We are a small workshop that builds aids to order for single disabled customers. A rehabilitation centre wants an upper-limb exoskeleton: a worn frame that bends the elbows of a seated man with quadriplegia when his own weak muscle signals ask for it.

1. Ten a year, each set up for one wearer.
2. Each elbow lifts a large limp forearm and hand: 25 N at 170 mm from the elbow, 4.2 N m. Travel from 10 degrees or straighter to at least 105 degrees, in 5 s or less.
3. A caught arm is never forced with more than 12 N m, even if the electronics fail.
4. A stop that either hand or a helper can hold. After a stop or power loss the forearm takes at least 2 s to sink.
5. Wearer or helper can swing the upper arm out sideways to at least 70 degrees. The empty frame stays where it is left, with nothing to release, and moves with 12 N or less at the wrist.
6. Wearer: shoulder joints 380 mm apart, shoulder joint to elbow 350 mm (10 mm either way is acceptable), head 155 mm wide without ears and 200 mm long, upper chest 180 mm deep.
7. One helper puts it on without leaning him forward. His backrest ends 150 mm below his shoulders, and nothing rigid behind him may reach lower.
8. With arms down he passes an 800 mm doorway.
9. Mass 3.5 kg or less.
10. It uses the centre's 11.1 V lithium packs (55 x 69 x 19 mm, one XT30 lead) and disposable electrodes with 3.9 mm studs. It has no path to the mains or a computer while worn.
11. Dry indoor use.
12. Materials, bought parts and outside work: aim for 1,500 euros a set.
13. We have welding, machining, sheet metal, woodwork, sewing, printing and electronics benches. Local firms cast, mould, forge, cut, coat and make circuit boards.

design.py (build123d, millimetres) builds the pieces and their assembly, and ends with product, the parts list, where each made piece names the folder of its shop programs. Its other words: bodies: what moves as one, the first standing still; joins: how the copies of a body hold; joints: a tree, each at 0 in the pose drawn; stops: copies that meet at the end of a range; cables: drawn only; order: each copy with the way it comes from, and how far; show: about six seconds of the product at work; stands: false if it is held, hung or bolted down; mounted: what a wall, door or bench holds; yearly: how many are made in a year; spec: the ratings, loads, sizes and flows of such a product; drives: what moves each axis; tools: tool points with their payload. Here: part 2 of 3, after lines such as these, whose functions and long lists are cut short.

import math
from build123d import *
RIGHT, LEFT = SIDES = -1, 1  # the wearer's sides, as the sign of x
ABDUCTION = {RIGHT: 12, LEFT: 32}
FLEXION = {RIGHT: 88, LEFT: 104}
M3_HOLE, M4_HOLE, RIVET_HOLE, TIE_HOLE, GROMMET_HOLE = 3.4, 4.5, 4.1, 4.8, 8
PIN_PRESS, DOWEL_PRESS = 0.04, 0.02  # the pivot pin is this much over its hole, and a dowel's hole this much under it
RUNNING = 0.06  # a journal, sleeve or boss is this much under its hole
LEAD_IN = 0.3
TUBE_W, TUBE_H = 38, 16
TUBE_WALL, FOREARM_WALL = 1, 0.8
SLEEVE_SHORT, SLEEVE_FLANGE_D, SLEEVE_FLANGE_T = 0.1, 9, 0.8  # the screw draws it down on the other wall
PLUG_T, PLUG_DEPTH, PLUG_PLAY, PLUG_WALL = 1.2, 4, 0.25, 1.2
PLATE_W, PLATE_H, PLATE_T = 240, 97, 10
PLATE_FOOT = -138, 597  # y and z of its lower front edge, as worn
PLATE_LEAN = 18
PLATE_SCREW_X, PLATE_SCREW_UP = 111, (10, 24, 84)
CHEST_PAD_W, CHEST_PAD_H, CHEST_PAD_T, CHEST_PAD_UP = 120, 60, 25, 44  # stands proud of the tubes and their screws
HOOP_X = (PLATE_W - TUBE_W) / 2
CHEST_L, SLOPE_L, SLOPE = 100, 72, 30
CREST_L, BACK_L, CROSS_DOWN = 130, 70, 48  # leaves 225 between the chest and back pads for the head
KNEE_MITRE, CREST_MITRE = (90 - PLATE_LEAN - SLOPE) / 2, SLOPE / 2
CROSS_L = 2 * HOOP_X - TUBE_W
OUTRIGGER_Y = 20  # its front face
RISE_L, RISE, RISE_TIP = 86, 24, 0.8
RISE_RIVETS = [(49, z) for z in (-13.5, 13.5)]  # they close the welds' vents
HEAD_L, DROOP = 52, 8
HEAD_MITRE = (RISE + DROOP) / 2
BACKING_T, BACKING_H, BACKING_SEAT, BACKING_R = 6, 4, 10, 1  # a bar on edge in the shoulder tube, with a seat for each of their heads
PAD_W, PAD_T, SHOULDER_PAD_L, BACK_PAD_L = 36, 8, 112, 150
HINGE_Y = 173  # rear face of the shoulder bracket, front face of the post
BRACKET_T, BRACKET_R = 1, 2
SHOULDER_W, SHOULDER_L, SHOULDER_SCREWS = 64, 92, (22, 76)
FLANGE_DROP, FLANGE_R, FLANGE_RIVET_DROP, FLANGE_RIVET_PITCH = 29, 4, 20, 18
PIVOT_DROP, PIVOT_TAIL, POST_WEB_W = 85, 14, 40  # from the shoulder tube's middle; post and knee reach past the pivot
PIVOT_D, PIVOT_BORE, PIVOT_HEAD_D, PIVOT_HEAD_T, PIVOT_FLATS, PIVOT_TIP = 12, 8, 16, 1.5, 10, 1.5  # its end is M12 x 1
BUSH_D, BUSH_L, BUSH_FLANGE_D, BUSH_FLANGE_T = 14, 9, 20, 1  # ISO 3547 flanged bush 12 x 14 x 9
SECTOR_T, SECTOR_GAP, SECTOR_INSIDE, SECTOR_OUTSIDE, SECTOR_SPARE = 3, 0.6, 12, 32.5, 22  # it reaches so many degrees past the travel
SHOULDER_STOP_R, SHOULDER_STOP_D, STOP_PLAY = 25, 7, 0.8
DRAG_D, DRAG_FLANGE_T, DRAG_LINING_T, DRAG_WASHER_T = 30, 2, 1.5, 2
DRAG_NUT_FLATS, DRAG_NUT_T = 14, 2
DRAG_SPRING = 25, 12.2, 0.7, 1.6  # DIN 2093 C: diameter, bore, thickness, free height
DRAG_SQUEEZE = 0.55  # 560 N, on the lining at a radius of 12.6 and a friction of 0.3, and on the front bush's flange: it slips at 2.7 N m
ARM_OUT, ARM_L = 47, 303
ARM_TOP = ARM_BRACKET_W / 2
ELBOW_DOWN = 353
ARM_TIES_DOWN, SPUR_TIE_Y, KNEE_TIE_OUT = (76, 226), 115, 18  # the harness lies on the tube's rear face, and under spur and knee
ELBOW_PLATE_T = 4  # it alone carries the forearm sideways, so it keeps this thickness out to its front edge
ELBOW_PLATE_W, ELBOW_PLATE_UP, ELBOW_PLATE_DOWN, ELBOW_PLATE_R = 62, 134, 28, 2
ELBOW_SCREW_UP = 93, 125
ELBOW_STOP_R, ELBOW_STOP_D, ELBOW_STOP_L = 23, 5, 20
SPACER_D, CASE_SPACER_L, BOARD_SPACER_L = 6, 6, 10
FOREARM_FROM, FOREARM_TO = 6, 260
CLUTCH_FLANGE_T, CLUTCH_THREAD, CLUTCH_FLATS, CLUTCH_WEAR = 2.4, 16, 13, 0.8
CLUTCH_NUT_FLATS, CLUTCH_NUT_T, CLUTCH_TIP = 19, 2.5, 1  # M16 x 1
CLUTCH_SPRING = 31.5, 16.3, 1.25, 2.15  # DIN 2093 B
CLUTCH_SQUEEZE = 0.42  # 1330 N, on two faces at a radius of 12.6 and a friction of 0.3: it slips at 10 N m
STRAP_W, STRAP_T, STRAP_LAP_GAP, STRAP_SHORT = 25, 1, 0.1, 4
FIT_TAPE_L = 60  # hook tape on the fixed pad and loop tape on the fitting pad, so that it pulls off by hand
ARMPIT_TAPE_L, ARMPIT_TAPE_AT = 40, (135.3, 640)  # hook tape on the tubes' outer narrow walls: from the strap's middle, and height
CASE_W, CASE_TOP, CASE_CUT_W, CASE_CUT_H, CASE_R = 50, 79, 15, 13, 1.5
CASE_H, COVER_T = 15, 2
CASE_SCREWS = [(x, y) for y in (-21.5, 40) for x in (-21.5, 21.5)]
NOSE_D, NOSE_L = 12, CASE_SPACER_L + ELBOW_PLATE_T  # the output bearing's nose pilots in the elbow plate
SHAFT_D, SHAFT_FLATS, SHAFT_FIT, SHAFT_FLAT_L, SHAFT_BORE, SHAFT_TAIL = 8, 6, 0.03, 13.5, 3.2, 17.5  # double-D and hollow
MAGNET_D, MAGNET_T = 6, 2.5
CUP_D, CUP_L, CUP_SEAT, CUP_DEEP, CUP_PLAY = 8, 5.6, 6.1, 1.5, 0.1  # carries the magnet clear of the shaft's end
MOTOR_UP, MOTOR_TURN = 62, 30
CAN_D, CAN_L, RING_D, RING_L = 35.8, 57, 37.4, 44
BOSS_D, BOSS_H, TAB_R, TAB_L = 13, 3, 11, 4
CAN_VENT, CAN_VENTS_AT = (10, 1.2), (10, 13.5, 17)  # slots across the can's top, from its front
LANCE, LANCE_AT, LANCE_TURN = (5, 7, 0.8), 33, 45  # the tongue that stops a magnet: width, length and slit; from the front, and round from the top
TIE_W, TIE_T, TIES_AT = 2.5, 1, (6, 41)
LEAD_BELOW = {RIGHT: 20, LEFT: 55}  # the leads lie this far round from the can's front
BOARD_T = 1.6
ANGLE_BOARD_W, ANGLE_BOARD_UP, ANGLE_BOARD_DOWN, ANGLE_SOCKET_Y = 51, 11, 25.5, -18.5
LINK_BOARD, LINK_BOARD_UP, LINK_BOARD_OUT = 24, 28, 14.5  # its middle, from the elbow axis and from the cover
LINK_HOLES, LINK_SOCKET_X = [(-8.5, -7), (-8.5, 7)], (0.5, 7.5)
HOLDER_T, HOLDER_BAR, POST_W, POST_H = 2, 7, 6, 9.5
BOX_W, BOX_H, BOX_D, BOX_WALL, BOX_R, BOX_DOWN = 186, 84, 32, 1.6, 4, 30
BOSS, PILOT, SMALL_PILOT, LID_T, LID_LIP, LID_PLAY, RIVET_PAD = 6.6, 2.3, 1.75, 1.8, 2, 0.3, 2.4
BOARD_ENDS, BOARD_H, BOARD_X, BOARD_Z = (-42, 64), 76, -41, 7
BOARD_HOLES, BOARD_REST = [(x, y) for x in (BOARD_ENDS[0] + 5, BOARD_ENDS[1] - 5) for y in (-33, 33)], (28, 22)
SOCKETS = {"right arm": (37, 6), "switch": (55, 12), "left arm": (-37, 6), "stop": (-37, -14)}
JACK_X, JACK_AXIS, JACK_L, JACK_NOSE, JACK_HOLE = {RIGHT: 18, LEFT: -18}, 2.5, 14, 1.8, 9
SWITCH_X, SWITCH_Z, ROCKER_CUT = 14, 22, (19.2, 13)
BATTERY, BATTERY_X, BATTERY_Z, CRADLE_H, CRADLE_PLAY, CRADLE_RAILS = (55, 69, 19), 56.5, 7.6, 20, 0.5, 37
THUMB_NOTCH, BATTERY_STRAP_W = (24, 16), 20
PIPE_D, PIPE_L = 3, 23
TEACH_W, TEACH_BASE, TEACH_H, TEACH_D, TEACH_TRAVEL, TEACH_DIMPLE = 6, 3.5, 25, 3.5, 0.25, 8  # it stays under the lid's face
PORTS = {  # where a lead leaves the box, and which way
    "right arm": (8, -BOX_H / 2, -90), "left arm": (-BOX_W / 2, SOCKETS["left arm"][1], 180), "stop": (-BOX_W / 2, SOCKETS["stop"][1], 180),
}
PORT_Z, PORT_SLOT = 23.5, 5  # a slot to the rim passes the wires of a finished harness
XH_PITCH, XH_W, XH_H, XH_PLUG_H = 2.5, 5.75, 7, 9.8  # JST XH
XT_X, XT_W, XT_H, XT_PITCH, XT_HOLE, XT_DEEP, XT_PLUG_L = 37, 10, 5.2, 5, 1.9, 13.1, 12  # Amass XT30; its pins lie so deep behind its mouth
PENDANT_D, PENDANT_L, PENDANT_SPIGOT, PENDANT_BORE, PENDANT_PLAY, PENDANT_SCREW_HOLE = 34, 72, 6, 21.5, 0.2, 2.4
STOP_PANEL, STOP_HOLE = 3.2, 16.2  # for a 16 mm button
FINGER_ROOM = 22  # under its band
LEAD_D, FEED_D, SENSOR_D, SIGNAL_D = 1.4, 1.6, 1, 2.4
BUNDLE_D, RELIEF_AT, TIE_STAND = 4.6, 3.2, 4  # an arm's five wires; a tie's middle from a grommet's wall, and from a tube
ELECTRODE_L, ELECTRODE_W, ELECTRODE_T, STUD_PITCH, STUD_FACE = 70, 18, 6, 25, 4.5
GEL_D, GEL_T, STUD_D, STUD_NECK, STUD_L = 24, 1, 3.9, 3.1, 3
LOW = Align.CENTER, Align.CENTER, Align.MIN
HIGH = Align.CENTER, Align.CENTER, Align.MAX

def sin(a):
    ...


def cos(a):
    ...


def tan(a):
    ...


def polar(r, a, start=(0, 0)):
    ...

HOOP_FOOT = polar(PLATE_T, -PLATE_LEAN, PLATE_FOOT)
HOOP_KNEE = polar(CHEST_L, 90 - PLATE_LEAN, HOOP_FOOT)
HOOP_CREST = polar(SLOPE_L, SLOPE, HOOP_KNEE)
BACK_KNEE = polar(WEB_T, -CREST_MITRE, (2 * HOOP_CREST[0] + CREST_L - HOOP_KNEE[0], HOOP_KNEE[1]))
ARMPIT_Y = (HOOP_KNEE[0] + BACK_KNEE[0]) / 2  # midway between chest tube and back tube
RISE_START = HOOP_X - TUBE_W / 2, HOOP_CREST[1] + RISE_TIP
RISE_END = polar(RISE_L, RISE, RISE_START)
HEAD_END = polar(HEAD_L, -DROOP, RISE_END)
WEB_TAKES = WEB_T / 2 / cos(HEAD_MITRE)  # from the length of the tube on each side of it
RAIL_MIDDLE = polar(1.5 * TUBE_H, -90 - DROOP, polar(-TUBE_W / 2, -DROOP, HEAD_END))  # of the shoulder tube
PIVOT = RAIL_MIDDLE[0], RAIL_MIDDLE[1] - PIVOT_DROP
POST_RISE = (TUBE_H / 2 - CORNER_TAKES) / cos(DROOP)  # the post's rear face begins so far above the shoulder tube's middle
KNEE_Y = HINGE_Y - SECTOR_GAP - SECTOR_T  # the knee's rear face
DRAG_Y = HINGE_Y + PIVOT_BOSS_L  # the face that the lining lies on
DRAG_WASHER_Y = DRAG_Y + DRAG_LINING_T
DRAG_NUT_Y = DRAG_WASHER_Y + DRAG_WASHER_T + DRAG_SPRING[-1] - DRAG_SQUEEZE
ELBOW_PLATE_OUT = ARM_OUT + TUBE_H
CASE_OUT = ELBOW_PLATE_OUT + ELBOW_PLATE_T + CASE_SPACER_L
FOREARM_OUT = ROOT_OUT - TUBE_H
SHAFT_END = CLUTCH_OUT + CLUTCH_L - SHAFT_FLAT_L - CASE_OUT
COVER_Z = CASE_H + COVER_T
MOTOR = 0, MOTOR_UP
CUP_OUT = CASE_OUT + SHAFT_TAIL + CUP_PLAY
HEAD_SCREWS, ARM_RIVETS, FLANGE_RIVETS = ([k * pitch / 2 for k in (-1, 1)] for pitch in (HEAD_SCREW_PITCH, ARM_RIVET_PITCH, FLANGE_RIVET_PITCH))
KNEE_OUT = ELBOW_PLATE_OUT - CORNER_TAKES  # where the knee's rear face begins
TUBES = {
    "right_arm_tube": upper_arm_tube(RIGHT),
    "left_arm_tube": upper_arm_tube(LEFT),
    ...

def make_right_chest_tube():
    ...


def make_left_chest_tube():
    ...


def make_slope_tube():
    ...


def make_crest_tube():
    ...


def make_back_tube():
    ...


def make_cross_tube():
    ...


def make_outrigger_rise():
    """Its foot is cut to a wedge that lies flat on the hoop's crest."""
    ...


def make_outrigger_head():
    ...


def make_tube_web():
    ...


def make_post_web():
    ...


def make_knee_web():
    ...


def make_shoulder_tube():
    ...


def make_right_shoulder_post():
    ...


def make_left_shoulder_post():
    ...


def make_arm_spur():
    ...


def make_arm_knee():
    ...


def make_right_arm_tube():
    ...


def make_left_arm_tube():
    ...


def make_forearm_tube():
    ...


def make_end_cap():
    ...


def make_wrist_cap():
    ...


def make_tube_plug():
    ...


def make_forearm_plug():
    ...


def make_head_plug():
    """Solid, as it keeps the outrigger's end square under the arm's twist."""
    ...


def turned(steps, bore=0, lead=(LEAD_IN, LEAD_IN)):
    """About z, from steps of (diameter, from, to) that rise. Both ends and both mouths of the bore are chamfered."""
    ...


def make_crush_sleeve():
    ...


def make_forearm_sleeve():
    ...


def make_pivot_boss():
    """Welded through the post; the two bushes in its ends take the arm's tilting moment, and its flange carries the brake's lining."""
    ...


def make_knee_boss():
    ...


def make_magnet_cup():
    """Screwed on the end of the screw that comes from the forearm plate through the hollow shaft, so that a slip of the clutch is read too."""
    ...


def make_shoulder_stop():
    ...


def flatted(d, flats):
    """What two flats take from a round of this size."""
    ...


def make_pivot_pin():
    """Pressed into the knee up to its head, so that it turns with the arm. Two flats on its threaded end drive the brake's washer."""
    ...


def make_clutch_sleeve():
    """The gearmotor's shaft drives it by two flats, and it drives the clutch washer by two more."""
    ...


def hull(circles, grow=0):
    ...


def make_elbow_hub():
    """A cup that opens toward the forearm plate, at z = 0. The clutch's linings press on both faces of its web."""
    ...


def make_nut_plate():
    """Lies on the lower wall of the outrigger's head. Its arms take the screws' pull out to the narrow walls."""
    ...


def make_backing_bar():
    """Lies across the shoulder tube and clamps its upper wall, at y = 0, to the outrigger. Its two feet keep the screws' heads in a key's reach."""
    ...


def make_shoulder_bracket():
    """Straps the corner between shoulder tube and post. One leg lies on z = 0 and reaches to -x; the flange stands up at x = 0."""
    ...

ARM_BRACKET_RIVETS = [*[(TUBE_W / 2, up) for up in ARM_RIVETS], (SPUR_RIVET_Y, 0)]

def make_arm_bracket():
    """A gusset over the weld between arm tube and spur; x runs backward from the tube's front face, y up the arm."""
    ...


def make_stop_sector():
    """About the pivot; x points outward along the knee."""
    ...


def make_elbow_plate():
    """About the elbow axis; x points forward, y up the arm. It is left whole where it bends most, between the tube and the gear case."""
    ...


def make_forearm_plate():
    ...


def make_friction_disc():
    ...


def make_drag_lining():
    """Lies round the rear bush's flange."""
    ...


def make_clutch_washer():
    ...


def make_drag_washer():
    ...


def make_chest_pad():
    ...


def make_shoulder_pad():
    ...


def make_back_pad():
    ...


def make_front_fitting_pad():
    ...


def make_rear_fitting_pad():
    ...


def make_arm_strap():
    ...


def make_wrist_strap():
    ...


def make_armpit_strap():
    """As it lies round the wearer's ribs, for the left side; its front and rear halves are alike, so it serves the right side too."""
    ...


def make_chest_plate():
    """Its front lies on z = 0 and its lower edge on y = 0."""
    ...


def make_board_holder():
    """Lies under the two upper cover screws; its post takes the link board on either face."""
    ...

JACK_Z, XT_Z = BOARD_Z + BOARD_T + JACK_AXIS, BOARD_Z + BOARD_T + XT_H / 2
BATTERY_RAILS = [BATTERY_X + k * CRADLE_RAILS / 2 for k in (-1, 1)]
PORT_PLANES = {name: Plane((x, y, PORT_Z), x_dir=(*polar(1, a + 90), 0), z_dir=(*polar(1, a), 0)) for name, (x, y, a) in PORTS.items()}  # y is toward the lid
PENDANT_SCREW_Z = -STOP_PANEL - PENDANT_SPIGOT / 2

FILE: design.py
# ================================================================ circuit boards


def board(width, height, holes, d, middle=(0, 0)):
    with BuildPart() as part:
        with Locations(middle):
            Box(width, height, BOARD_T, align=LOW)
        with Locations(*holes):
            Hole(d / 2)
    return part.part


XT_PINS = XT_X, BOARD_H / 2 + JACK_NOSE - XT_DEEP


def make_controller_board():
    with BuildPart() as part:
        add(board(BOARD_ENDS[1] - BOARD_ENDS[0], BOARD_H, BOARD_HOLES, 3.2, (sum(BOARD_ENDS) / 2, 0)))
        with Locations(XT_PINS):
            with GridLocations(XT_PITCH, 0, 2, 1):
                Hole(XT_HOLE / 2)  # for the battery socket's pins
    return part.part


def make_angle_board():
    """Its sensor lies on the elbow axis and faces the magnet, which turns with the forearm."""
    return board(ANGLE_BOARD_W, ANGLE_BOARD_UP + ANGLE_BOARD_DOWN, CASE_SCREWS[:2], 3.2, (0, (ANGLE_BOARD_UP - ANGLE_BOARD_DOWN) / 2))


def make_link_board():
    """Joins the motor's leads to the arm's cable, and carries their noise filter."""
    return board(LINK_BOARD, LINK_BOARD, LINK_HOLES, 2.7)


# ================================================================ bought parts


def screw(d, length, head, high, rim, key=0, tip=None):
    """Headed screw with a hexagon socket of this key, or a cross recess; rim is the height of the head's straight side."""
    tip = tip or (0.38 * d, 0.12 * d)
    with BuildPart() as part:
        with BuildSketch(Plane.XZ):
            with BuildLine():
                top = (0.45 if high - rim < 0.5 else 0.25) * head
                Polyline((top, high), (0, high), (0, -length), (tip[0], -length), (d / 2, tip[1] - length), (d / 2, 0), (head / 2, 0), (head / 2, rim))
                SagittaArc((head / 2, rim), (top, high), -0.15 * (high - rim))
            make_face()
        revolve(axis=Axis.Z)
        with BuildSketch(Plane.XY.offset(high)):
            if key:
                RegularPolygon(key / 2, 6, major_radius=False)
            else:
                Rectangle(0.5 * head, 0.12 * head)
                Rectangle(0.12 * head, 0.5 * head)
        extrude(amount=-0.6 * high, mode=Mode.SUBTRACT)
    return part.part


def button_screw(d, length):
    return screw(d, length, 1.9 * d, 0.55 * d, 0.08 * d, {3: 2, 4: 2.5}[d])


def cap_screw(length):
    return screw(3, length, 5.5, 3, 2.7, 2.5)


def pan_screw(length):
    return screw(3, length, 5.6, 2.4, 1)


def tapping_screw(d, length):
    return screw(d, length, 1.9 * d, 0.83 * d, 0.4 * d, tip=(0.1 * d, 0.8 * d))


NUTS = {  # across flats, height, height with a nylon insert
    4: (7, 3.2, 5), PIVOT_D: (DRAG_NUT_FLATS, DRAG_NUT_T, None), CLUTCH_THREAD: (CLUTCH_NUT_FLATS, CLUTCH_NUT_T, None),
}
CHEST_WASHER, SHAFT_WASHER, FOREARM_WASHER = (4.3, 9, 0.8), (3.2, 9, 0.8), (4.3, 16, 1.2)  # bore, diameter, thickness


def nut(d, locking=True):
    flats, high, whole = NUTS[d]
    with BuildPart() as part:
        with BuildSketch():
            RegularPolygon(flats / 2, 6, major_radius=False)
        extrude(amount=high)
        if locking:
            Cylinder(0.47 * flats, whole, align=LOW)
            chamfer(part.edges().group_by(Axis.Z)[-1], 0.07 * flats)
        Hole(d / 2)
    return part.part


def ring(bore, d, length):
    with BuildPart() as part:
        Cylinder(d / 2, length, align=LOW)
        Hole(bore / 2)
    return part.part


def dowel(d, length):
    return turned([(d, 0, length)], lead=(d / 10, d / 10))


def make_pivot_bush():
    """Its flange stands on z = 0; it is sold oversize, to be pressed in."""
    return turned([(BUSH_D + PIN_PRESS, BUSH_FLANGE_T - BUSH_L, 0), (BUSH_FLANGE_D, 0, BUSH_FLANGE_T)], PIVOT_D, (LEAD_IN, 0.1))


def blind_rivet(grip):
    """4 mm with a dome head, as set, with the mandrel's stub left in it."""
    back = -grip
    with BuildPart() as part:
        with BuildSketch(Plane.XZ):
            with BuildLine():
                Polyline((4.2, 0.6), (4.2, 0), (2, 0), (2, back), (2.9, back - 0.05), (2.9, back - 1.6), (2.1, back - 4), (1.4, back - 5.5), (0, back - 5.5),
                    (0, 0.5), (1.2, 0.5), (1.2, 1.7))
                SagittaArc((1.2, 1.7), (4.2, 0.6), 0.25)
            make_face()
        revolve(axis=Axis.Z)
    return part.part


def disc_spring(d, bore, thick, free, squeeze):
    """As it sits, pressed down from its free height by a nut."""
    high = free - squeeze
    with BuildPart() as part:
        with BuildSketch(Plane.XZ):
            Polygon((d / 2, 0), (d / 2, thick), (bore / 2, high), (bore / 2, high - thick), align=None)
        revolve(axis=Axis.Z)
    return part.part


def grommet(panel):
    return turned([(12, -panel - 1.8, -panel), (GROMMET_HOLE, -panel, 0), (12, 0, 1.8)], 5, (0.5, 0.5))


def case_outline():
    half, cut = CASE_W / 2, CASE_TOP - CASE_CUT_H
    with BuildSketch() as outline:
        Polygon((-half, -half), (half, -half), (half, cut), (half - CASE_CUT_W, CASE_TOP), (CASE_CUT_W - half, CASE_TOP), (-half, cut), align=None)
        fillet(outline.vertices(), CASE_R)
    return outline.sketch


def make_gear_case():
    outline = case_outline()
    with BuildPart() as part:
        extrude(outline, CASE_H)
        add(turned([(NOSE_D - RUNNING, -NOSE_L, 1)]))
        Hole((SHAFT_D + SHAFT_FIT) / 2)
        with Locations(*CASE_SCREWS):
            Hole(3 / 2)  # M3, entered from both faces
    return part.part


def make_gear_cover():
    outline = case_outline()
    with BuildPart() as part:
        extrude(outline, COVER_T)
        Hole((SHAFT_D + SHAFT_FIT) / 2)
        with Locations(*CASE_SCREWS):
            Hole(M3_HOLE / 2)
    return part.part


def make_output_shaft():
    flats = flatted(SHAFT_D, SHAFT_FLATS - SHAFT_FIT).moved(Pos(0, 0, SHAFT_END))
    with BuildPart() as part:
        add(turned([(SHAFT_D - SHAFT_FIT, SHAFT_END, SHAFT_TAIL)], SHAFT_BORE, (0.5, LEAD_IN)))
        extrude(flats, SHAFT_FLAT_L, mode=Mode.SUBTRACT)
    return part.part


def make_motor():
    """The front lies on z = 0 and the can at -z."""
    top = MOTOR_TURN - 90
    with BuildPart() as part:
        add(turned([(CAN_D, -CAN_L, -RING_L), (RING_D, -RING_L, -3), (CAN_D, -3, 0)], lead=(0.8, 0.8)))
        with Locations((0, 0, -CAN_L)):
            Cylinder(BOSS_D / 2, BOSS_H, align=HIGH)
            with GridLocations(0, 2 * TAB_R, 1, 2):
                Box(3, 0.5, TAB_L, align=HIGH)
        with Locations((0, 0, 6 - CAN_L)):
            with PolarLocations(CAN_D / 2, 2):
                Box(3, 8, 2.5, mode=Mode.SUBTRACT)  # brush vents
        with Locations((0, 0, -CAN_L)):
            with PolarLocations(CAN_D / 2, 2, 90):
                Box(2, 3, 2, align=LOW, mode=Mode.SUBTRACT)  # where the end cap is staked
        with BuildSketch(Plane.XY.offset(-CAN_L)):
            Circle(CAN_D / 2 - 1.2)
            Circle(CAN_D / 2 - 1.6, mode=Mode.SUBTRACT)
        extrude(amount=0.5, mode=Mode.SUBTRACT)  # the end cap's seam
        with Locations(*[Rot(0, 0, top) * Pos(RING_D / 2, 0, -z) for z in CAN_VENTS_AT]):
            Box(3, *CAN_VENT, mode=Mode.SUBTRACT)
        with Locations(Rot(0, 0, top - LANCE_TURN) * Pos(RING_D / 2, 0, -LANCE_AT)):
            with GridLocations(0, LANCE[0], 1, 2):
                Box(2, LANCE[2], LANCE[1], mode=Mode.SUBTRACT)
    return part.part


def make_cable_tie():
    """Drawn closed round the can and the two leads, which lie on +x."""
    circles = (0, 0, RING_D / 2), ((RING_D + LEAD_D) / 2, -LEAD_D / 2, LEAD_D / 2 + 0.1), ((RING_D + LEAD_D) / 2, LEAD_D / 2, LEAD_D / 2 + 0.1)
    outer, inner = hull(circles, TIE_T), hull(circles)
    with BuildPart() as part:
        extrude(outer, TIE_W / 2, both=True)
        with Locations((-RING_D / 2 - 1.8, 0)):
            Box(3.6, 5, 4.7)
        extrude(inner, TIE_W, both=True, mode=Mode.SUBTRACT)
    return part.part


def relief_tie(bundle):
    """Drawn tight round a lead. It can't pass a grommet, so a pull on the lead doesn't reach its ends."""
    with BuildPart() as part:
        Cylinder(bundle / 2 + TIE_T, TIE_W)
        with Locations((bundle / 2 + TIE_T, 0)):
            Box(2 * TIE_T, 3, TIE_W)
            Box(TIE_T, 6, TIE_W, align=(Align.MIN, Align.MIN, Align.CENTER))  # its cut tail
        Hole(bundle / 2)
    return part.part


def make_arm_tie():
    """Tied round the harness on the bench, and pushed into a tube's wall, on z = 0. The harness runs along x."""
    barb = -TUBE_WALL - 0.1
    with BuildPart() as part:
        with BuildSketch(Plane.XZ):
            Polygon((0, 1.5), (0, barb - 3), (1.2, barb - 3), (TIE_HOLE / 2 + 0.4, barb), (TIE_HOLE / 2 - 0.1, barb),
                (TIE_HOLE / 2 - 0.1, 0), (4, 0), (3, 1.5), align=None)
        revolve(axis=Axis.Z)
        with Locations(Pos(0, 0, TIE_STAND) * Rot(0, 90, 0)):
            Cylinder(BUNDLE_D / 2 + TIE_T, TIE_W)
            Hole(BUNDLE_D / 2)
    return part.part


XT_NOSE = XT_W - 1.6, XT_H - 1.4, 6


def make_battery_socket():
    """Its mouth lies on z = 0, and the board under it at -y."""
    with BuildPart() as part:
        Box(XT_W, XT_H, XT_DEEP - 3, align=HIGH)
        with GridLocations(XT_PITCH, 0, 2, 1):
            Cylinder(XT_HOLE / 2 - 0.1, XT_DEEP, align=HIGH)
            with Locations((0, XT_HOLE / 2, -XT_DEEP)):
                Cylinder(XT_HOLE / 2 - 0.05, (XT_H + XT_HOLE) / 2 + 2, rotation=(90, 0, 0), align=LOW)
        Box(*[size + 0.04 for size in XT_NOSE], align=HIGH, mode=Mode.SUBTRACT)
    return part.part


def make_battery_plug():
    with BuildPart() as part:
        with BuildSketch():
            RectangleRounded(XT_W, XT_H, 1)
        extrude(amount=XT_PLUG_L)
        Box(*XT_NOSE, align=HIGH)
        with Locations((0, 0, XT_PLUG_L)):
            with GridLocations(XT_PITCH, 0, 2, 1):
                Hole(1.2, 4)  # solder cups
    return part.part


def make_battery_strap():
    """Runs under the battery, over its end and the lid, and back in through the box's lower wall; x runs up the box."""
    girth = BOX_H, BOX_D + LID_T - BATTERY_Z
    with BuildPart() as part:
        with BuildSketch():
            with Locations((0, girth[1] / 2)):
                RectangleRounded(*[size + 2 * STRAP_T for size in girth], STRAP_T)
                Rectangle(*girth, mode=Mode.SUBTRACT)
        extrude(amount=BATTERY_STRAP_W / 2, both=True)
    return part.part


def make_teach_switch():
    with BuildPart() as part:
        Box(TEACH_W, TEACH_W, TEACH_BASE, align=LOW)
        with Locations((0, 0, TEACH_BASE)):
            Hole(TEACH_D / 2 + 0.05, TEACH_BASE / 2)
    return part.part


def make_teach_stem():
    return turned([(TEACH_D, TEACH_BASE / 2 + TEACH_TRAVEL, TEACH_H)])


def make_light_pipe():
    """Its head stands on z = 0."""
    return turned([(PIPE_D, -PIPE_L, 0), (PIPE_D + 1, 0, 1)])


def make_tape():
    with BuildPart() as part:
        Box(FIT_TAPE_L, STRAP_W, STRAP_T, align=LOW)
    return part.part


def make_strap_tape():
    with BuildPart() as part:
        Box(ARMPIT_TAPE_L, TUBE_H, STRAP_T, align=LOW)
    return part.part


def make_pendant_band():
    """Goes round the grip and the fingers, so that a weak hand keeps hold."""
    with BuildPart() as part:
        with BuildSketch():
            with Locations((FINGER_ROOM / 2, 0)):
                SlotCenterToCenter(FINGER_ROOM, PENDANT_D + 2 * STRAP_T)
                SlotCenterToCenter(FINGER_ROOM, PENDANT_D, mode=Mode.SUBTRACT)
        extrude(amount=STRAP_W / 2, both=True)
    return part.part


def xh_length(pins):
    return (pins - 1) * XH_PITCH + 4.9


def xh_socket(pins):
    with BuildPart() as part:
        Box(xh_length(pins), XH_W, XH_H, align=LOW)
        with Locations((0, 0, 2)):
            Box(xh_length(pins) - 1.6, XH_W - 1.6, XH_H, align=LOW, mode=Mode.SUBTRACT)
        with Locations((0, XH_W / 2, 3)):
            with GridLocations((pins - 1) * XH_PITCH + 1, 0, 2, 1):
                Box(1.2, 2, XH_H, align=LOW, mode=Mode.SUBTRACT)  # keyways
    return part.part


def xh_plug(pins):
    with BuildPart() as part:
        with Locations((0, 0, 2)):
            Box(xh_length(pins) - 1.64, XH_W - 1.64, XH_PLUG_H - 2, align=LOW)
        with Locations((0, 0, XH_PLUG_H)):
            Box(xh_length(pins), XH_W - 1, 0.8, align=HIGH)
            with GridLocations(XH_PITCH, 0, pins, 1):
                Box(1.9, 2.4, 4, align=HIGH, mode=Mode.SUBTRACT)
        with Locations((0, XH_W / 2 - 0.6, 3.2)):
            with GridLocations((pins - 1) * XH_PITCH + 1, 0, 2, 1):
                Box(0.9, 0.9, 5, align=LOW)
    return part.part


def make_jack_socket():
    """Its mouth lies on z = 0, and the board under it at -y."""
    with BuildPart() as part:
        Cylinder(3, JACK_NOSE, align=HIGH)
        with Locations((0, 0, -JACK_NOSE)):
            Box(12, 2 * JACK_AXIS, JACK_L - JACK_NOSE + 0.5, align=HIGH)
        Hole(3.5 / 2, JACK_L)
    return part.part


JACK_PLUG_L = 24


def make_jack_plug():
    return turned([(3.5, -JACK_L, 0), (7.5, 0, 16), (4.5, 16, JACK_PLUG_L)], lead=(1, 0.5))


STUDS = [Pos(0, STUD_FACE, k * STUD_PITCH - ELECTRODE_L / 2) * Rot(-90, 0, 0) for k in (-1, 0, 1)]


def stud(play=0):
    return turned([(STUD_D + play, -STUD_L - play, -1), (STUD_NECK + play, -1, 0)], lead=(0.6, 0.01))


def make_electrode():
    """Holds three gel pads by their studs: two for the muscle and the reference. The lead leaves at the origin."""
    socket = stud(0.06)
    with BuildPart() as part:
        with BuildSketch(Plane.XZ):
            with Locations((0, -ELECTRODE_L / 2)):
                SlotOverall(ELECTRODE_L, ELECTRODE_W, rotation=90)
        extrude(amount=ELECTRODE_T / 2, both=True)
        fillet(part.edges().group_by(Axis.Y)[0], 2)
        with Locations(*STUDS):
            Cylinder(5, STUD_FACE, align=HIGH)
            add(socket, mode=Mode.SUBTRACT)
        Cylinder(SIGNAL_D / 2, 4, align=HIGH, mode=Mode.SUBTRACT)
    return part.part


def make_gel_pad():
    """Sticks to the skin, and is thrown away after each use."""
    head = stud()
    with BuildPart() as part:
        Cylinder(GEL_D / 2, GEL_T, align=LOW)
        add(head)
    return part.part


def make_battery():
    with BuildPart() as part:
        Box(*BATTERY, align=LOW)
        fillet(part.edges().filter_by(Axis.Y), 8)
    return part.part


def make_rocker_switch():
    with BuildPart() as part:
        Box(21, 15, 2, align=LOW)
        Box(19, 12.7, 11, align=HIGH)
        with GridLocations(7, 0, 2, 1):
            Box(0.8, 4.8, 17.1, align=HIGH)
        with BuildSketch(Plane.XZ):
            Polygon((-8.3, 2), (8.3, 2), (8.3, 5), (0, 3), (-8.3, 3), align=None)
        extrude(amount=5, both=True)
    return part.part


STOP_TABS, STOP_DEEP, STOP_TRAVEL = 6.6, 34, 4


def make_stop_body():
    with BuildPart() as part:
        add(turned([(16, -9.5, 0), (20, 0, 5)], lead=(0.3, 1)))
        with Locations((0, 0, 5)):
            Cylinder(6.7, 5, align=HIGH, mode=Mode.SUBTRACT)
    return part.part


def make_stop_head():
    with BuildPart() as part:
        with Locations((0, 0, 13)):
            Cylinder(15, 14, align=LOW)
        fillet(part.edges().group_by(Axis.Z)[-1], 7)
        fillet(part.edges().group_by(Axis.Z)[0], 1.5)
        with Locations((0, 0, STOP_TRAVEL)):
            Cylinder(6.6, 10, align=LOW)
    return part.part


def make_stop_nut():
    with BuildPart() as part:
        with Locations((0, 0, -STOP_PANEL)):
            Cylinder(10, 4, align=HIGH)
        with PolarLocations(10, 12):
            Hole(1)
        Hole(8)
    return part.part


def make_stop_contacts():
    with BuildPart() as part:
        with Locations((0, 0, -9.5)):
            Box(20, 20, 6, align=HIGH)
            fillet(part.edges().filter_by(Axis.Z), 2)
            Box(17.3, 17.8, 18.5, align=HIGH)
            with GridLocations(0, 2 * STOP_TABS, 1, 2):
                Box(2.8, 0.5, STOP_DEEP - 9.5, align=HIGH)
    return part.part


# ================================================================ where the pieces lie


def frame(origin, x, z):
    return Plane(origin, x_dir=x, z_dir=z).location


WORLD, FLIP = Location(), Rot(180, 0, 0)
UPRIGHT = 90 - PLATE_LEAN
CHEST = frame((0, *PLATE_FOOT), (-1, 0, 0), (0, cos(PLATE_LEAN), -sin(PLATE_LEAN)))
BACK = frame((0, *BACK_KNEE), (-1, 0, 0), (0, cos(PLATE_LEAN), sin(PLATE_LEAN)))  # the plane of the back tubes' outer faces
BOX = BACK * Pos(0, -BOX_DOWN)
BOARD = BOX * Pos(BOARD_X, 0, BOARD_Z)
BOARD_TOP = BOARD * Pos(0, 0, BOARD_T)
ROCKER = BOX * frame((SWITCH_X, BOX_H / 2, SWITCH_Z), (1, 0, 0), (0, 1, 0))
BATTERY_SOCKET = BOARD_TOP * frame((XT_X, BOARD_H / 2 + JACK_NOSE, XT_H / 2), (-1, 0, 0), (0, 1, 0))
CHEST_PAD, BACK_PAD = CHEST * Pos(0, CHEST_PAD_UP, PLATE_T), BACK * Pos(0, -CROSS_DOWN, -TUBE_H - PAD_T)
FITTING_PADS = {"front fitting pad": CHEST_PAD * Pos(0, 0, CHEST_PAD_T), "rear fitting pad": BACK_PAD * FLIP}
PENDANT = frame((-90, 240, PENDANT_D / 2 + STRAP_T), (0, 1, 0), (-1, 0, 0))
PENDANT_PORT = PENDANT * Pos(0, 0, -PENDANT_L) * FLIP
PENDANT_SCREWS = [PENDANT * frame((k * PENDANT_D / 2, 0, PENDANT_SCREW_Z), (0, 0, 1), (k, 0, 0)) for k in (-1, 1)]
CHEST_SCREWS = [CHEST * Pos(-s * PLATE_SCREW_X, up) for s in SIDES for up in PLATE_SCREW_UP]


def hoop(side, start, rise, rear=False):
    """A hoop's tube that runs from start at this angle: backward and up, or forward and up on the rear half."""
    way = -1 if rear else 1
    return frame((side * HOOP_X, *start), (0, way * cos(rise), sin(rise)), (way, 0, 0))


def chest_leg(side):
    return hoop(side, HOOP_FOOT, UPRIGHT) * Pos(PLUG_T, 0)


def back_leg(side):
    return hoop(side, BACK_KNEE, UPRIGHT, True) * Pos(-BACK_L, 0)


def outrigger(side, start, rise):
    return frame((side * start[0], OUTRIGGER_Y + TUBE_W / 2, start[1]), (side * cos(rise), 0, sin(rise)), (0, -side, 0))


def mitre_face(place, length, mitre):
    """For a web on a tube's far end."""
    return place * frame((length - TUBE_H / 2 * tan(mitre), -TUBE_H / 2, 0), (0, 0, 1), (cos(mitre), -sin(mitre), 0))


def head(side):
    """On top of the outrigger's head, above the shoulder tube's middle, at y = 0."""
    return Pos(side * HEAD_END[0], 0, HEAD_END[1]) * Rot(0, side * DROOP, 0) * Pos(-side * TUBE_W / 2, 0)


def crossing(side):
    """In the middle of the face where the shoulder tube lies under the outrigger's head."""
    return head(side) * Pos(0, OUTRIGGER_Y + TUBE_W / 2, -TUBE_H)


def head_screws(side):
    return [crossing(side) * Pos(x, 0, -TUBE_WALL - BACKING_SEAT) * FLIP for x in HEAD_SCREWS]


def shoulder_tube(side):
    return head(side) * frame((0, OUTRIGGER_Y, -TUBE_H), (0, 1, 0), (1, 0, 0))


def shoulder(side):
    return head(side) * frame((0, HINGE_Y, -2 * TUBE_H), (0, 1, 0), (0, 0, -1))


def post(side):
    return frame((side * PIVOT[0], HINGE_Y + TUBE_H, RAIL_MIDDLE[1] + POST_RISE), (0, 0, -1), (1, 0, 0))


def on_post(side, y, up=0):
    """On the shoulder axis or above it, pointing backward."""
    return frame((side * PIVOT[0], y, PIVOT[1] + up), (-1, 0, 0), (0, 1, 0))


def arm(side):
    """On the shoulder axis: x across, y backward, z up the arm."""
    return Pos(side * PIVOT[0], 0, PIVOT[1]) * Rot(0, -side * ABDUCTION[side], 0)


def on_pivot(side, y):
    """On the shoulder axis, pointing backward; it turns with the arm."""
    return arm(side) * frame((0, y, 0), (-1, 0, 0), (0, 1, 0))


def arm_tube(side):
    return arm(side) * frame((side * ARM_OUT, TUBE_W / 2, ARM_TOP - PLUG_T), (0, 0, -1), (0, side, 0))


def spur(side):
    return arm(side) * frame((side * ELBOW_PLATE_OUT, TUBE_W, 0), (0, 1, 0), (0, 0, -side))


def knee(side):
    return arm(side) * frame((side * KNEE_OUT, KNEE_Y, 0), (-side, 0, 0), (0, 0, -side))


def arm_ties(side):
    """Two on the arm tube. The left harness then loops over the shoulder; the right one goes on under spur and knee."""
    middle = side * (ARM_OUT + TUBE_H / 2)
    places = [frame((middle, TUBE_W, -down), (0, 0, 1), (0, 1, 0)) for down in ARM_TIES_DOWN]
    if side == RIGHT:
        places += [
            frame((middle, SPUR_TIE_Y, -TUBE_W / 2), (0, 1, 0), (0, 0, -1)),
            frame((side * KNEE_TIE_OUT, KNEE_Y - TUBE_H / 2, -TUBE_W / 2), (1, 0, 0), (0, 0, -1)),
        ]
    return [arm(side) * place for place in places]


def elbow(side):
    return arm(side) * Pos(0, TUBE_W / 2, -ELBOW_DOWN)


def forearm(side):
    return elbow(side) * Rot(90 - FLEXION[side], 0, 0)


def forearm_tube(side):
    return forearm(side) * frame((side * FOREARM_OUT, -FOREARM_FROM - PLUG_T, 0), (0, -1, 0), (0, 0, -side))


def flatwise(link, side, out, thick):
    """A plate on the elbow axis that reaches outward from out; its x points forward."""
    return link(side) * frame((side * out + thick * (side == LEFT), 0, 0), (0, -1, 0), (-1, 0, 0))


def across(link, side, out, ahead, up, way):
    """Parallel to the elbow axis, pointing outward (1) or inward (-1)."""
    return link(side) * frame((side * out, -ahead, up), (0, 1, 0), (side * way, 0, 0))


def on_axis(link, side, out):
    """On the elbow axis, pointing outward; y is up."""
    return link(side) * frame((side * out, 0, 0), (0, side, 0), (side, 0, 0))


def gearbox(side):
    return on_axis(elbow, side, CASE_OUT)


def in_gearbox(spots, z, turn=WORLD):
    return [gearbox(s) * Pos(*spot, z) * turn for s in SIDES for spot in spots]


def motor(side):
    return gearbox(side) * Pos(*MOTOR, COVER_Z) * Rot(0, 0, MOTOR_TURN) * FLIP


def lead_way(side):
    return -LEAD_BELOW[side] if side == RIGHT else 180 + LEAD_BELOW[side]


def link_board(side):
    return gearbox(side) * frame((-side * POST_W / 2, LINK_BOARD_UP, COVER_Z + LINK_BOARD_OUT), (0, 0, 1), (-side, 0, 0))


def link_sockets(side):
    """The motor's in front, the arm cable's behind."""
    return link_board(side) * Pos(LINK_SOCKET_X[0], 0, BOARD_T) * Rot(0, 0, 90), link_board(side) * Pos(LINK_SOCKET_X[1], 0) * FLIP * Rot(0, 0, 90)


def angle_board(side):
    return gearbox(side) * Pos(0, 0, COVER_Z + BOARD_SPACER_L + BOARD_T) * Rot(0, 180, 0)


def angle_socket(side):
    return angle_board(side) * Pos(0, ANGLE_SOCKET_Y, BOARD_T + XH_W / 2) * Rot(90, 0, 0)


def box_socket(name):
    return BOARD_TOP * Pos(*SOCKETS[name]) * Rot(0, 0, 0 if name == "switch" else 90)


def jack(side):
    return BOARD_TOP * frame((JACK_X[side], BOARD_H / 2 + JACK_NOSE, JACK_AXIS), (-1, 0, 0), (0, 1, 0))


def port(name):
    return BOX * PORT_PLANES[name].location


def relief(place):
    """For the tie inside a grommet."""
    return place * FLIP * Pos(0, 0, BOX_WALL + RELIEF_AT)


def tube_end(place, at=0):
    """For a plug in a tube's start, or in its far end."""
    return place * frame((at, -TUBE_H / 2, 0), (0, 0, 1), (1 if at else -1, 0, 0))


def strap_tapes(side):
    """On the chest tube and on the back tube, for the armpit strap."""
    away, up = ARMPIT_TAPE_AT
    return [frame((side * PLATE_W / 2, ARMPIT_Y + k * away, up), (0, -k * sin(PLATE_LEAN), cos(PLATE_LEAN)), (side, 0, 0)) for k in (-1, 1)]


def plugged_ends(side):
    return (
        tube_end(chest_leg(side)), tube_end(back_leg(side)), tube_end(post(side), POST_RISE + PIVOT_DROP + PIVOT_TAIL),
        tube_end(arm_tube(side)), tube_end(arm_tube(side), ARM_L - 2 * PLUG_T), tube_end(knee(side), KNEE_OUT + PIVOT_TAIL),
    )


ELECTRODES = {
    side: frame((x, 190, ELECTRODE_T / 2), (-1, 0, 0), (0, 1, 0)) for side, x in ((RIGHT, 25), (LEFT, 70))
}


# ================================================================ wiring


def cable(d, colour, *corners):
    """Through corners of (body, place, point[, radius]), each rounded to over three diameters."""
    points = [(place * Pos(*point)).position for _, place, point, *_ in corners]
    ways = [(b - a).normalized() for a, b in zip(points, points[1:])]
    through = [(corners[0][0], points[0], ways[0])]
    for (body, _, _, *radius), point, before, after in zip(corners[1:], points[1:], ways, ways[1:]):
        reach = max([3.3 * d, *radius]) * tan(before.get_angle(after) / 2)
        through += [(body, point - before * reach, before), (body, point + after * reach, after)] if reach > 0.05 else [(body, point, after)]
    through.append((corners[-1][0], points[-1], ways[-1]))
    return {"d": d, "finish": f"{colour} plastic", "through": [[body, [round(v, 2) for v in point], [round(v, 4) for v in way]] for body, point, way in through]}


def named(side, what):
    return f"{'right' if side == RIGHT else 'left'} {what}"


def motor_lead(side, pole):
    """From its tab over the can's tail, along the can under the ties, and in a loop to the link board."""
    body, box, plug, way = named(side, "upper arm"), gearbox(side), link_sockets(side)[0], lead_way(side)
    tail, front, pin = COVER_Z + CAN_L + TAB_L, -side, pole * XH_PITCH / 2
    lane = polar(pole * LEAD_D / 2, way + 90, polar((RING_D + LEAD_D) / 2 + 0.05, way, MOTOR))
    tab = polar(pole * TAB_R, MOTOR_TURN - 90, MOTOR)
    turn, k = COVER_Z + 0.9, pole * 0.9
    if side == RIGHT:
        loop = [(*lane, turn), (33, 50 + k, turn), (33 + k, 34 + k, -5 - k, 7), (38 + k, 18 - k, 4, 7), (32, 26 + pin, 30 + k, 7)]
    else:
        loop = [(*lane, turn + 3.2), (front * 27, 46 + k, turn + 3.2), (front * 33, 22, 31 - k, 7), (front * 34, -9 - k, 38 - k, 5),
            (front * 34, -9 - k, 52 + k, 5), (front * 31, 20, 42 + k, 7)]
    return cable(
        LEAD_D, "red" if pole > 0 else "black",
        *[(body, box, (*spot, tail + 0.7)) for spot in (tab, lane)],
        *[(body, box, p[:3], *p[3:]) for p in loop],
        *[(body, plug, (pin, 0, XH_PLUG_H + z)) for z in (8, -2)],
    )


def up_the_arm(side, dx, dy):
    """Along the arm's ties, and in a slack loop to the box. Neither way crosses the post, the bracket or the stop sector as the arm rises."""
    body, link, wall = named(side, "upper arm"), arm(side), port(named(side, "arm"))
    x, behind, under = side * (ARM_OUT + TUBE_H / 2) + dx, TUBE_W + TIE_STAND + dy, -TUBE_W / 2 - TIE_STAND - dy
    top, low = ARM_TIES_DOWN
    on_arm = [(x, behind, -low - 9)]
    if side == LEFT:
        on_arm += [(x, behind, 10 - top, 8), (x + 34 + 2 * dy, 78, -52 + 2 * dx, 40), (x + 55 + 3 * dy, 132, -6, 110), (x + 48 + 2 * dy, 188, 44 + dx, 70)]
        on_yoke = [(165, 222 + dx, 762 + dy, 35), (128 + dy, 206 + dx, 716, 30)]
    else:
        lane = KNEE_Y - TUBE_H / 2 - dx
        on_arm += [(x, behind, under, 14), (x, lane, under, 22), (16, lane, under, 20)]
        on_yoke = [(-140, lane + 6, 585 + dy, 40), (-50, 200 + dx, 570 + dy, 40)]
    return [
        *[(body, link, p[:3], *p[3:]) for p in on_arm],
        *[("frame", WORLD, p[:3], p[3]) for p in on_yoke],
        ("frame", wall, (dy, dx, 22), 12),
    ]

def into_box(name, dx, dy, pin):
    """Through the grommet and down into a plug on the controller. No lead crosses the battery."""
    wall, plug, high = port(name), box_socket(name), PORT_Z - BOARD_Z - BOARD_T + dx
    beside = BOARD_X + SOCKETS[name][0] - PORTS[name][0] - dy
    return [
        ("frame", plug, (pin, beside, high)) if name == "right arm" else ("frame", wall, (dy, dx, -7.5)),
        ("frame", plug, (pin, 0, high)),
        ("frame", plug, (pin, 0, XH_PLUG_H - 2)),
    ]


def round_the_plate(side, k, out):
    """Past the elbow plate's rear edge to the arm tube's back, in the gearmotor's coordinates."""
    return side * (ELBOW_PLATE_W / 2 + 8 + k), ELBOW_DOWN - ARM_TIES_DOWN[1] - 20 + out, ARM_OUT + TUBE_H / 2 - CASE_OUT + out


def feed(side, pole):
    """From the link board to the motor's bridge on the controller."""
    body, box, plug, pin, k = named(side, "upper arm"), gearbox(side), link_sockets(side)[1], pole * XH_PITCH / 2, pole * 0.85
    if side == LEFT:
        behind = [(41, 70, 34 + 2 * k, 20), (41, 101 + k, 14 + 2 * k, 12)]
    else:
        behind = [(40, 40 + k, 2 + k, 8), (40, 84, 2 + k, 8)]
    return cable(
        FEED_D, "red" if pole > 0 else "black",
        *[(body, plug, (pin, 0, z)) for z in (XH_PLUG_H - 2, 30)],
        *[(body, box, (side * x, y, z), radius) for x, y, z, radius in behind],
        (body, box, round_the_plate(side, k, 1), 8),
        *up_the_arm(side, -1.1, k),
        *into_box(named(side, "arm"), -1.1, k, 1.5 * XH_PITCH + pin),
    )


def angle_lead(side, core):
    """Supply (1), signal (0) or return (-1)."""
    body, box, plug, pin, k = named(side, "upper arm"), gearbox(side), angle_socket(side), core * XH_PITCH, core * 1.05
    behind = [(36 + k, -37.5, 21 + k, 6), (36 + k, 0, 2, 20), (39 + k, 82, -1, 12)]
    return cable(
        SENSOR_D, ("grey", "red", "black")[core],
        (body, plug, (-pin, 0, XH_PLUG_H - 2)),
        (body, plug, (-pin, 0, 19 + k), 5),
        *[(body, box, (side * x, y, z), radius) for x, y, z, radius in behind],
        (body, box, round_the_plate(side, k, -1), 8),
        *up_the_arm(side, 1.15, k),
        *into_box(named(side, "arm"), 1.15, k, pin - XH_PITCH),
    )


def battery_lead(pole):
    """From the battery's end, in a loop over the box's top, to its plug."""
    x, top = BATTERY_RAILS[0] + pole * FEED_D, BOX_H / 2 + JACK_PLUG_L + pole * FEED_D
    return cable(
        FEED_D, "red" if pole > 0 else "black",
        ("frame", BOX, (x, BOX_H / 2 - 1, XT_Z)),
        *[("frame", BOX, (lane, top, XT_Z), 10) for lane in (x, BOARD_X + XT_X - pole * XT_PITCH / 2)],
        ("frame", BATTERY_SOCKET, (pole * XT_PITCH / 2, 0, XT_PLUG_L - 2)),
    )


def switch_lead(pole):
    return cable(
        FEED_D, "red",
        *[("frame", ROCKER, (pole * 3.5, 0, z)) for z in (-17, -20)],
        *[("frame", box_socket("switch"), (pole * XH_PITCH / 2, 0, z)) for z in (SWITCH_Z - BOARD_Z - BOARD_T, XH_PLUG_H - 2)],
    )


def stop_lead(pole):
    """One core of the pendant's twin lead, which is 1.3 m long and reaches either hand in any pose."""
    k = pole * FEED_D / 2
    slack = [(55, 250, 3 + k, 30), (60, 440, 3 + k, 40), (-50, 460, 3 + k, 35), (-60, 300, 3 + k, 25), (20, 295, 3 + k, 30),
        (100, 240 + k, 400, 200), (118, 200 + k, 580, 60)]
    return cable(
        FEED_D, "dark red",
        *[("frame", PENDANT, (0, pole * STOP_TABS, -STOP_DEEP - z)) for z in (0, 8)],
        *[("frame", PENDANT, (0, k, z - PENDANT_L)) for z in (14, BOX_WALL + RELIEF_AT, -20)],
        *[("frame", WORLD, p[:3], p[3]) for p in slack],
        ("frame", port("stop"), (k, 0, 24), 14),
        ("frame", relief(port("stop")), (k, 0, 0)),
        *into_box("stop", 0, k, -pole * XH_PITCH / 2),
    )


def electrode_lead(side):
    """Over the lid, clear of its settings, and down the wearer's back."""
    plug, clear = jack(side), BOX_D + 6 - JACK_Z
    bow = [(plug, (0, 0, JACK_PLUG_L)), *[(plug, (0, y, JACK_PLUG_L + 13), 11) for y in (0, clear)], (plug, (0, clear, -85), 40)]
    if side == LEFT:
        hang = [(60, 239, 590, 40), (70, 210, 420, 200), (110, 196, 250, 60), (236, 196, 207, 60), (275, 198, 232, 20), (264, 200, 262, 26),
            (218, 204, 278, 60), (110, 206, 228, 60)]
    else:
        hang = [(24, 239, 590, 40), (15, 225, 350, 200)]
    x, y, z = ELECTRODES[side].position
    hang += [(x, y + 40, 60, 80), (x, y + 40, z, 20)]
    corners = *bow, *[(WORLD, p[:3], p[3]) for p in hang], (ELECTRODES[side], (0, 0, -3))
    return cable(SIGNAL_D, "dark red", *[("frame", *corner) for corner in corners])


if __name__ == "__main__":
    slope_tube, crest_tube, back_tube = make_slope_tube(), make_crest_tube(), make_back_tube()
    rise, head_tube, shoulder_rail, fore_tube = make_outrigger_rise(), make_outrigger_head(), make_shoulder_tube(), make_forearm_tube()
    cap, plug, head_plug, shoulder_pad = make_end_cap(), make_tube_plug(), make_head_plug(), make_shoulder_pad()
    wrist_cap, fore_plug, fore_sleeve, tape = make_wrist_cap(), make_forearm_plug(), make_forearm_sleeve(), make_tape()
    sleeve, tube_web, post_web, knee_web = make_crush_sleeve(), make_tube_web(), make_post_web(), make_knee_web()
    nut_plate, backing_bar = make_nut_plate(), make_backing_bar()
    sheet_rivet, box_rivet, vent_rivet = blind_rivet(BRACKET_T + TUBE_WALL), blind_rivet(RIVET_PAD + TUBE_WALL), blind_rivet(TUBE_WALL)
    shoulder_bracket, arm_bracket, arm_spur, arm_knee = make_shoulder_bracket(), make_arm_bracket(), make_arm_spur(), make_arm_knee()
    pivot_boss, knee_boss, shoulder_stop, stop_sector = make_pivot_boss(), make_knee_boss(), make_shoulder_stop(), make_stop_sector()
    pivot_pin, pivot_bush, drag_lining, drag_washer = make_pivot_pin(), make_pivot_bush(), make_drag_lining(), make_drag_washer()
    drag_spring, clutch_spring = disc_spring(*DRAG_SPRING, DRAG_SQUEEZE), disc_spring(*CLUTCH_SPRING, CLUTCH_SQUEEZE)
    elbow_plate, forearm_plate, hub, holder = make_elbow_plate(), make_forearm_plate(), make_elbow_hub(), make_board_holder()
    clutch_sleeve, clutch_washer, friction_disc, magnet_cup = make_clutch_sleeve(), make_clutch_washer(), make_friction_disc(), make_magnet_cup()
    case, cover, can, output_shaft = make_gear_case(), make_gear_cover(), make_motor(), make_output_shaft()
    tie, arm_tie, box_tie, lead_tie, wall_grommet = make_cable_tie(), make_arm_tie(), relief_tie(BUNDLE_D), relief_tie(2 * FEED_D), grommet(BOX_WALL)
    sensor_board, filter_board = make_angle_board(), make_link_board()
    button = {size: button_screw(*size) for size in ((4, 35), (4, 30), (4, 25), (4, 10), (3, 16))}
    pan, cap_head = {length: pan_screw(length) for length in (10, 20, 50)}, cap_screw(25)
    tapping = {size: tapping_screw(*size) for size in ((2.9, 9.5), (2.9, 8), (2.2, 6.5))}
    locknut, plain_nut = nut(4), {d: nut(d, False) for d in (4, PIVOT_D, CLUTCH_THREAD)}
    case_spacer, board_spacer = (ring(3.2, SPACER_D, length) for length in (CASE_SPACER_L, BOARD_SPACER_L))
    washer = {size: ring(*size) for size in (CHEST_WASHER, SHAFT_WASHER, FOREARM_WASHER)}
    stop_dowel, magnet = dowel(ELBOW_STOP_D, ELBOW_STOP_L), turned([(MAGNET_D, 0, MAGNET_T)], lead=(0.15, 0.15))
    xh_sockets, xh_plugs = ({pins: make(pins) for pins in (2, 3, 5)} for make in (xh_socket, xh_plug))
    jack_socket, jack_plug, electrode, gel_pad = make_jack_socket(), make_jack_plug(), make_electrode(), make_gel_pad()
    teach_switch, teach_stem, light_pipe = make_teach_switch(), make_teach_stem(), make_light_pipe()
    arm_strap, wrist_strap, armpit_strap, strap_tape = make_arm_strap(), make_wrist_strap(), make_armpit_strap(), make_strap_tape()
    power_sockets = [*[p for s in SIDES for p in link_sockets(s)], box_socket("switch"), box_socket("stop")]
    bracket_screws = [shoulder(s) * Pos(-x, 0) * FLIP for s in SIDES for x in SHOULDER_SCREWS]

    assembly = Compound(children=[
        chest_leg(RIGHT) * make_right_chest_tube(),  # Right chest tube-1
        chest_leg(LEFT) * make_left_chest_tube(),  # Left chest tube-1
        *[hoop(s, knee, SLOPE, rear) * slope_tube for s in SIDES for knee, rear in ((HOOP_KNEE, False), (BACK_KNEE, True))],  # Slope tube
        *[hoop(s, HOOP_CREST, 0) * crest_tube for s in SIDES],  # Crest tube
        *[mitre_face(hoop(s, HOOP_CREST, 0), CREST_L, CREST_MITRE) * tube_web for s in SIDES],  # Crest web
        *[back_leg(s) * back_tube for s in SIDES],  # Back tube
        BACK * Pos(-CROSS_L / 2, -CROSS_DOWN) * Rot(90, 0, 0) * make_cross_tube(),  # Cross tube-1
        *[outrigger(s, RISE_START, RISE) * rise for s in SIDES],  # Outrigger rise
        *[outrigger(s, RISE_START, RISE) * Pos(x, 0, z) * Rot(-90, 0, 0) * vent_rivet for s in SIDES for x, z in RISE_RIVETS],  # Vent rivet
        *[mitre_face(outrigger(s, RISE_START, RISE), RISE_L - WEB_TAKES, HEAD_MITRE) * tube_web for s in SIDES],  # Outrigger web
        *[outrigger(s, RISE_END, -DROOP) * Pos(WEB_TAKES, 0) * head_tube for s in SIDES],  # Outrigger head
        *[end * plug for s in SIDES for end in plugged_ends(s)],  # Tube plug
        *[tube_end(outrigger(s, RISE_END, -DROOP), HEAD_L) * head_plug for s in SIDES],  # Head plug
        *[tube_end(shoulder_tube(s)) * cap for s in SIDES],  # End cap
        *[hoop(s, HOOP_CREST, 0) * Pos(CREST_L / 2, -TUBE_H) * Rot(90, 0, 0) * shoulder_pad for s in SIDES],  # Shoulder pad
        BACK_PAD * make_back_pad(),  # Back pad-1
        *[p * tape for p in FITTING_PADS.values()],  # Hook tape
        *[p * Pos(0, 0, STRAP_T) * tape for p in FITTING_PADS.values()],  # Loop tape
        FITTING_PADS["front fitting pad"] * Pos(0, 0, 2 * STRAP_T) * make_front_fitting_pad(),  # Front fitting pad-1
        FITTING_PADS["rear fitting pad"] * Pos(0, 0, 2 * STRAP_T) * make_rear_fitting_pad(),  # Rear fitting pad-1
        CHEST * make_chest_plate(),  # Chest plate-1
        CHEST_PAD * make_chest_pad(),  # Chest pad-1
        *[p * Pos(0, 0, PLATE_T + TUBE_H) * sleeve for p in CHEST_SCREWS],  # Chest sleeve
        *[p * Pos(0, 0, PLATE_T + TUBE_H + SLEEVE_FLANGE_T) * button[4, 35] for p in CHEST_SCREWS],  # Chest screw
        *[p * FLIP * washer[CHEST_WASHER] for p in CHEST_SCREWS],  # Chest washer
        *[p * FLIP * Pos(0, 0, CHEST_WASHER[2]) * plain_nut[4] for p in CHEST_SCREWS],  # Chest nut
        *[shoulder_tube(s) * shoulder_rail for s in SIDES],  # Shoulder tube
        *[crossing(s) * Pos(0, 0, TUBE_WALL) * nut_plate for s in SIDES],  # Nut plate
        *[crossing(s) * Pos(0, BACKING_T / 2, -TUBE_WALL) * Rot(90, 0, 0) * backing_bar for s in SIDES],  # Backing bar
        *[p * cap_head for s in SIDES for p in head_screws(s)],  # Head screw
        *[mitre_face(shoulder_tube(s), TUBES["shoulder_tube"]["length"], 45) * post_web for s in SIDES],  # Post web
        post(RIGHT) * make_right_shoulder_post(),  # Right shoulder post-1
        post(LEFT) * make_left_shoulder_post(),  # Left shoulder post-1
        *[on_post(s, HINGE_Y) * pivot_boss for s in SIDES],  # Pivot boss
        *[on_post(s, HINGE_Y, SHOULDER_STOP_R) * shoulder_stop for s in SIDES],  # Shoulder stop
        *[p * pivot_bush for s in SIDES for p in (on_post(s, HINGE_Y) * FLIP, on_post(s, DRAG_Y))],  # Pivot bush
        *[on_post(s, DRAG_Y) * drag_lining for s in SIDES],  # Drag lining
        *[shoulder(s) * shoulder_bracket for s in SIDES],  # Shoulder bracket
        *[shoulder(s) * frame((-BRACKET_T, y, FLANGE_RIVET_DROP), (0, 0, 1), (-1, 0, 0)) * sheet_rivet for s in SIDES for y in FLANGE_RIVETS],  # Flange rivet
        *[p * Pos(0, 0, TUBE_H) * sleeve for p in bracket_screws],  # Bracket sleeve
        *[p * Pos(0, 0, -BRACKET_T) * FLIP * button[4, 25] for p in bracket_screws],  # Bracket screw
        *[p * Pos(0, 0, TUBE_H + SLEEVE_FLANGE_T) * locknut for p in bracket_screws],  # Bracket nut
        arm_tube(RIGHT) * make_right_arm_tube(),  # Right arm tube-1
        arm_tube(LEFT) * make_left_arm_tube(),  # Left arm tube-1
        *[spur(s) * arm_spur for s in SIDES],  # Arm spur
        *[mitre_face(spur(s), TUBES["arm_spur"]["length"], 45) * knee_web for s in SIDES],  # Knee web
        *[knee(s) * arm_knee for s in SIDES],  # Arm knee
        *[on_post(s, KNEE_Y - TUBE_H) * knee_boss for s in SIDES],  # Knee boss
        *[arm(s) * frame((0, KNEE_Y + SECTOR_T * (s == LEFT), 0), (s, 0, 0), (0, -s, 0)) * stop_sector for s in SIDES],  # Stop sector
        *[on_pivot(s, KNEE_Y - TUBE_H) * pivot_pin for s in SIDES],  # Pivot pin
        *[on_pivot(s, DRAG_WASHER_Y) * drag_washer for s in SIDES],  # Drag washer
        *[on_pivot(s, DRAG_WASHER_Y + DRAG_WASHER_T) * drag_spring for s in SIDES],  # Drag spring
        *[on_pivot(s, DRAG_NUT_Y) * plain_nut[PIVOT_D] for s in SIDES],  # Drag nut
        *[arm(s) * frame((s * ARM_OUT - BRACKET_T * (s == LEFT), 0, 0), (0, 1, 0), (1, 0, 0)) * arm_bracket for s in SIDES],  # Arm bracket
        *[across(arm, s, ARM_OUT - BRACKET_T, -back, up, -1) * sheet_rivet for s in SIDES for back, up in ARM_BRACKET_RIVETS],  # Arm rivet
        *[p * arm_tie for s in SIDES for p in arm_ties(s)],  # Arm tie
        *[flatwise(elbow, s, ELBOW_PLATE_OUT, ELBOW_PLATE_T) * elbow_plate for s in SIDES],  # Elbow plate
        *[across(elbow, s, ARM_OUT, 0, up, -1) * sleeve for s in SIDES for up in ELBOW_SCREW_UP],  # Arm sleeve
        *[across(elbow, s, ARM_OUT - SLEEVE_FLANGE_T, 0, up, -1) * button[4, 30] for s in SIDES for up in ELBOW_SCREW_UP],  # Arm screw
        *[across(elbow, s, ELBOW_PLATE_OUT + ELBOW_PLATE_T, 0, up, 1) * locknut for s in SIDES for up in ELBOW_SCREW_UP],  # Arm nut
        *[p * case_spacer for p in in_gearbox(CASE_SCREWS, -CASE_SPACER_L)],  # Case spacer
        *[p * button[3, 16] for p in in_gearbox(CASE_SCREWS, -NOSE_L, FLIP)],  # Case screw
        *[gearbox(s) * case for s in SIDES],  # Gear case
        *[p * cover for p in in_gearbox([(0, 0)], CASE_H)],  # Gear cover
        *[motor(s) * can for s in SIDES],  # Motor
        *[on_axis(forearm, s, CASE_OUT) * output_shaft for s in SIDES],  # Output shaft
        *[p * tie for s in SIDES for z in TIES_AT for p in [gearbox(s) * Pos(*MOTOR, COVER_Z + z) * Rot(0, 0, lead_way(s))]],  # Cable tie
        *[on_axis(forearm, s, CUP_OUT) * magnet_cup for s in SIDES],  # Magnet cup
        *[on_axis(forearm, s, CUP_OUT + CUP_L - CUP_DEEP) * magnet for s in SIDES],  # Magnet
        *[p * holder for p in in_gearbox([(0, 0)], COVER_Z)],  # Board holder
        *[p * pan[10] for p in in_gearbox(CASE_SCREWS[2:], COVER_Z + HOLDER_T)],  # Upper cover screw
        *[p * board_spacer for p in in_gearbox(CASE_SCREWS[:2], COVER_Z)],  # Board spacer
        *[p * pan[20] for p in in_gearbox(CASE_SCREWS[:2], COVER_Z + BOARD_SPACER_L + BOARD_T)],  # Lower cover screw
        *[angle_board(s) * sensor_board for s in SIDES],  # Angle board
        *[angle_socket(s) * xh_sockets[3] for s in SIDES],  # Angle socket
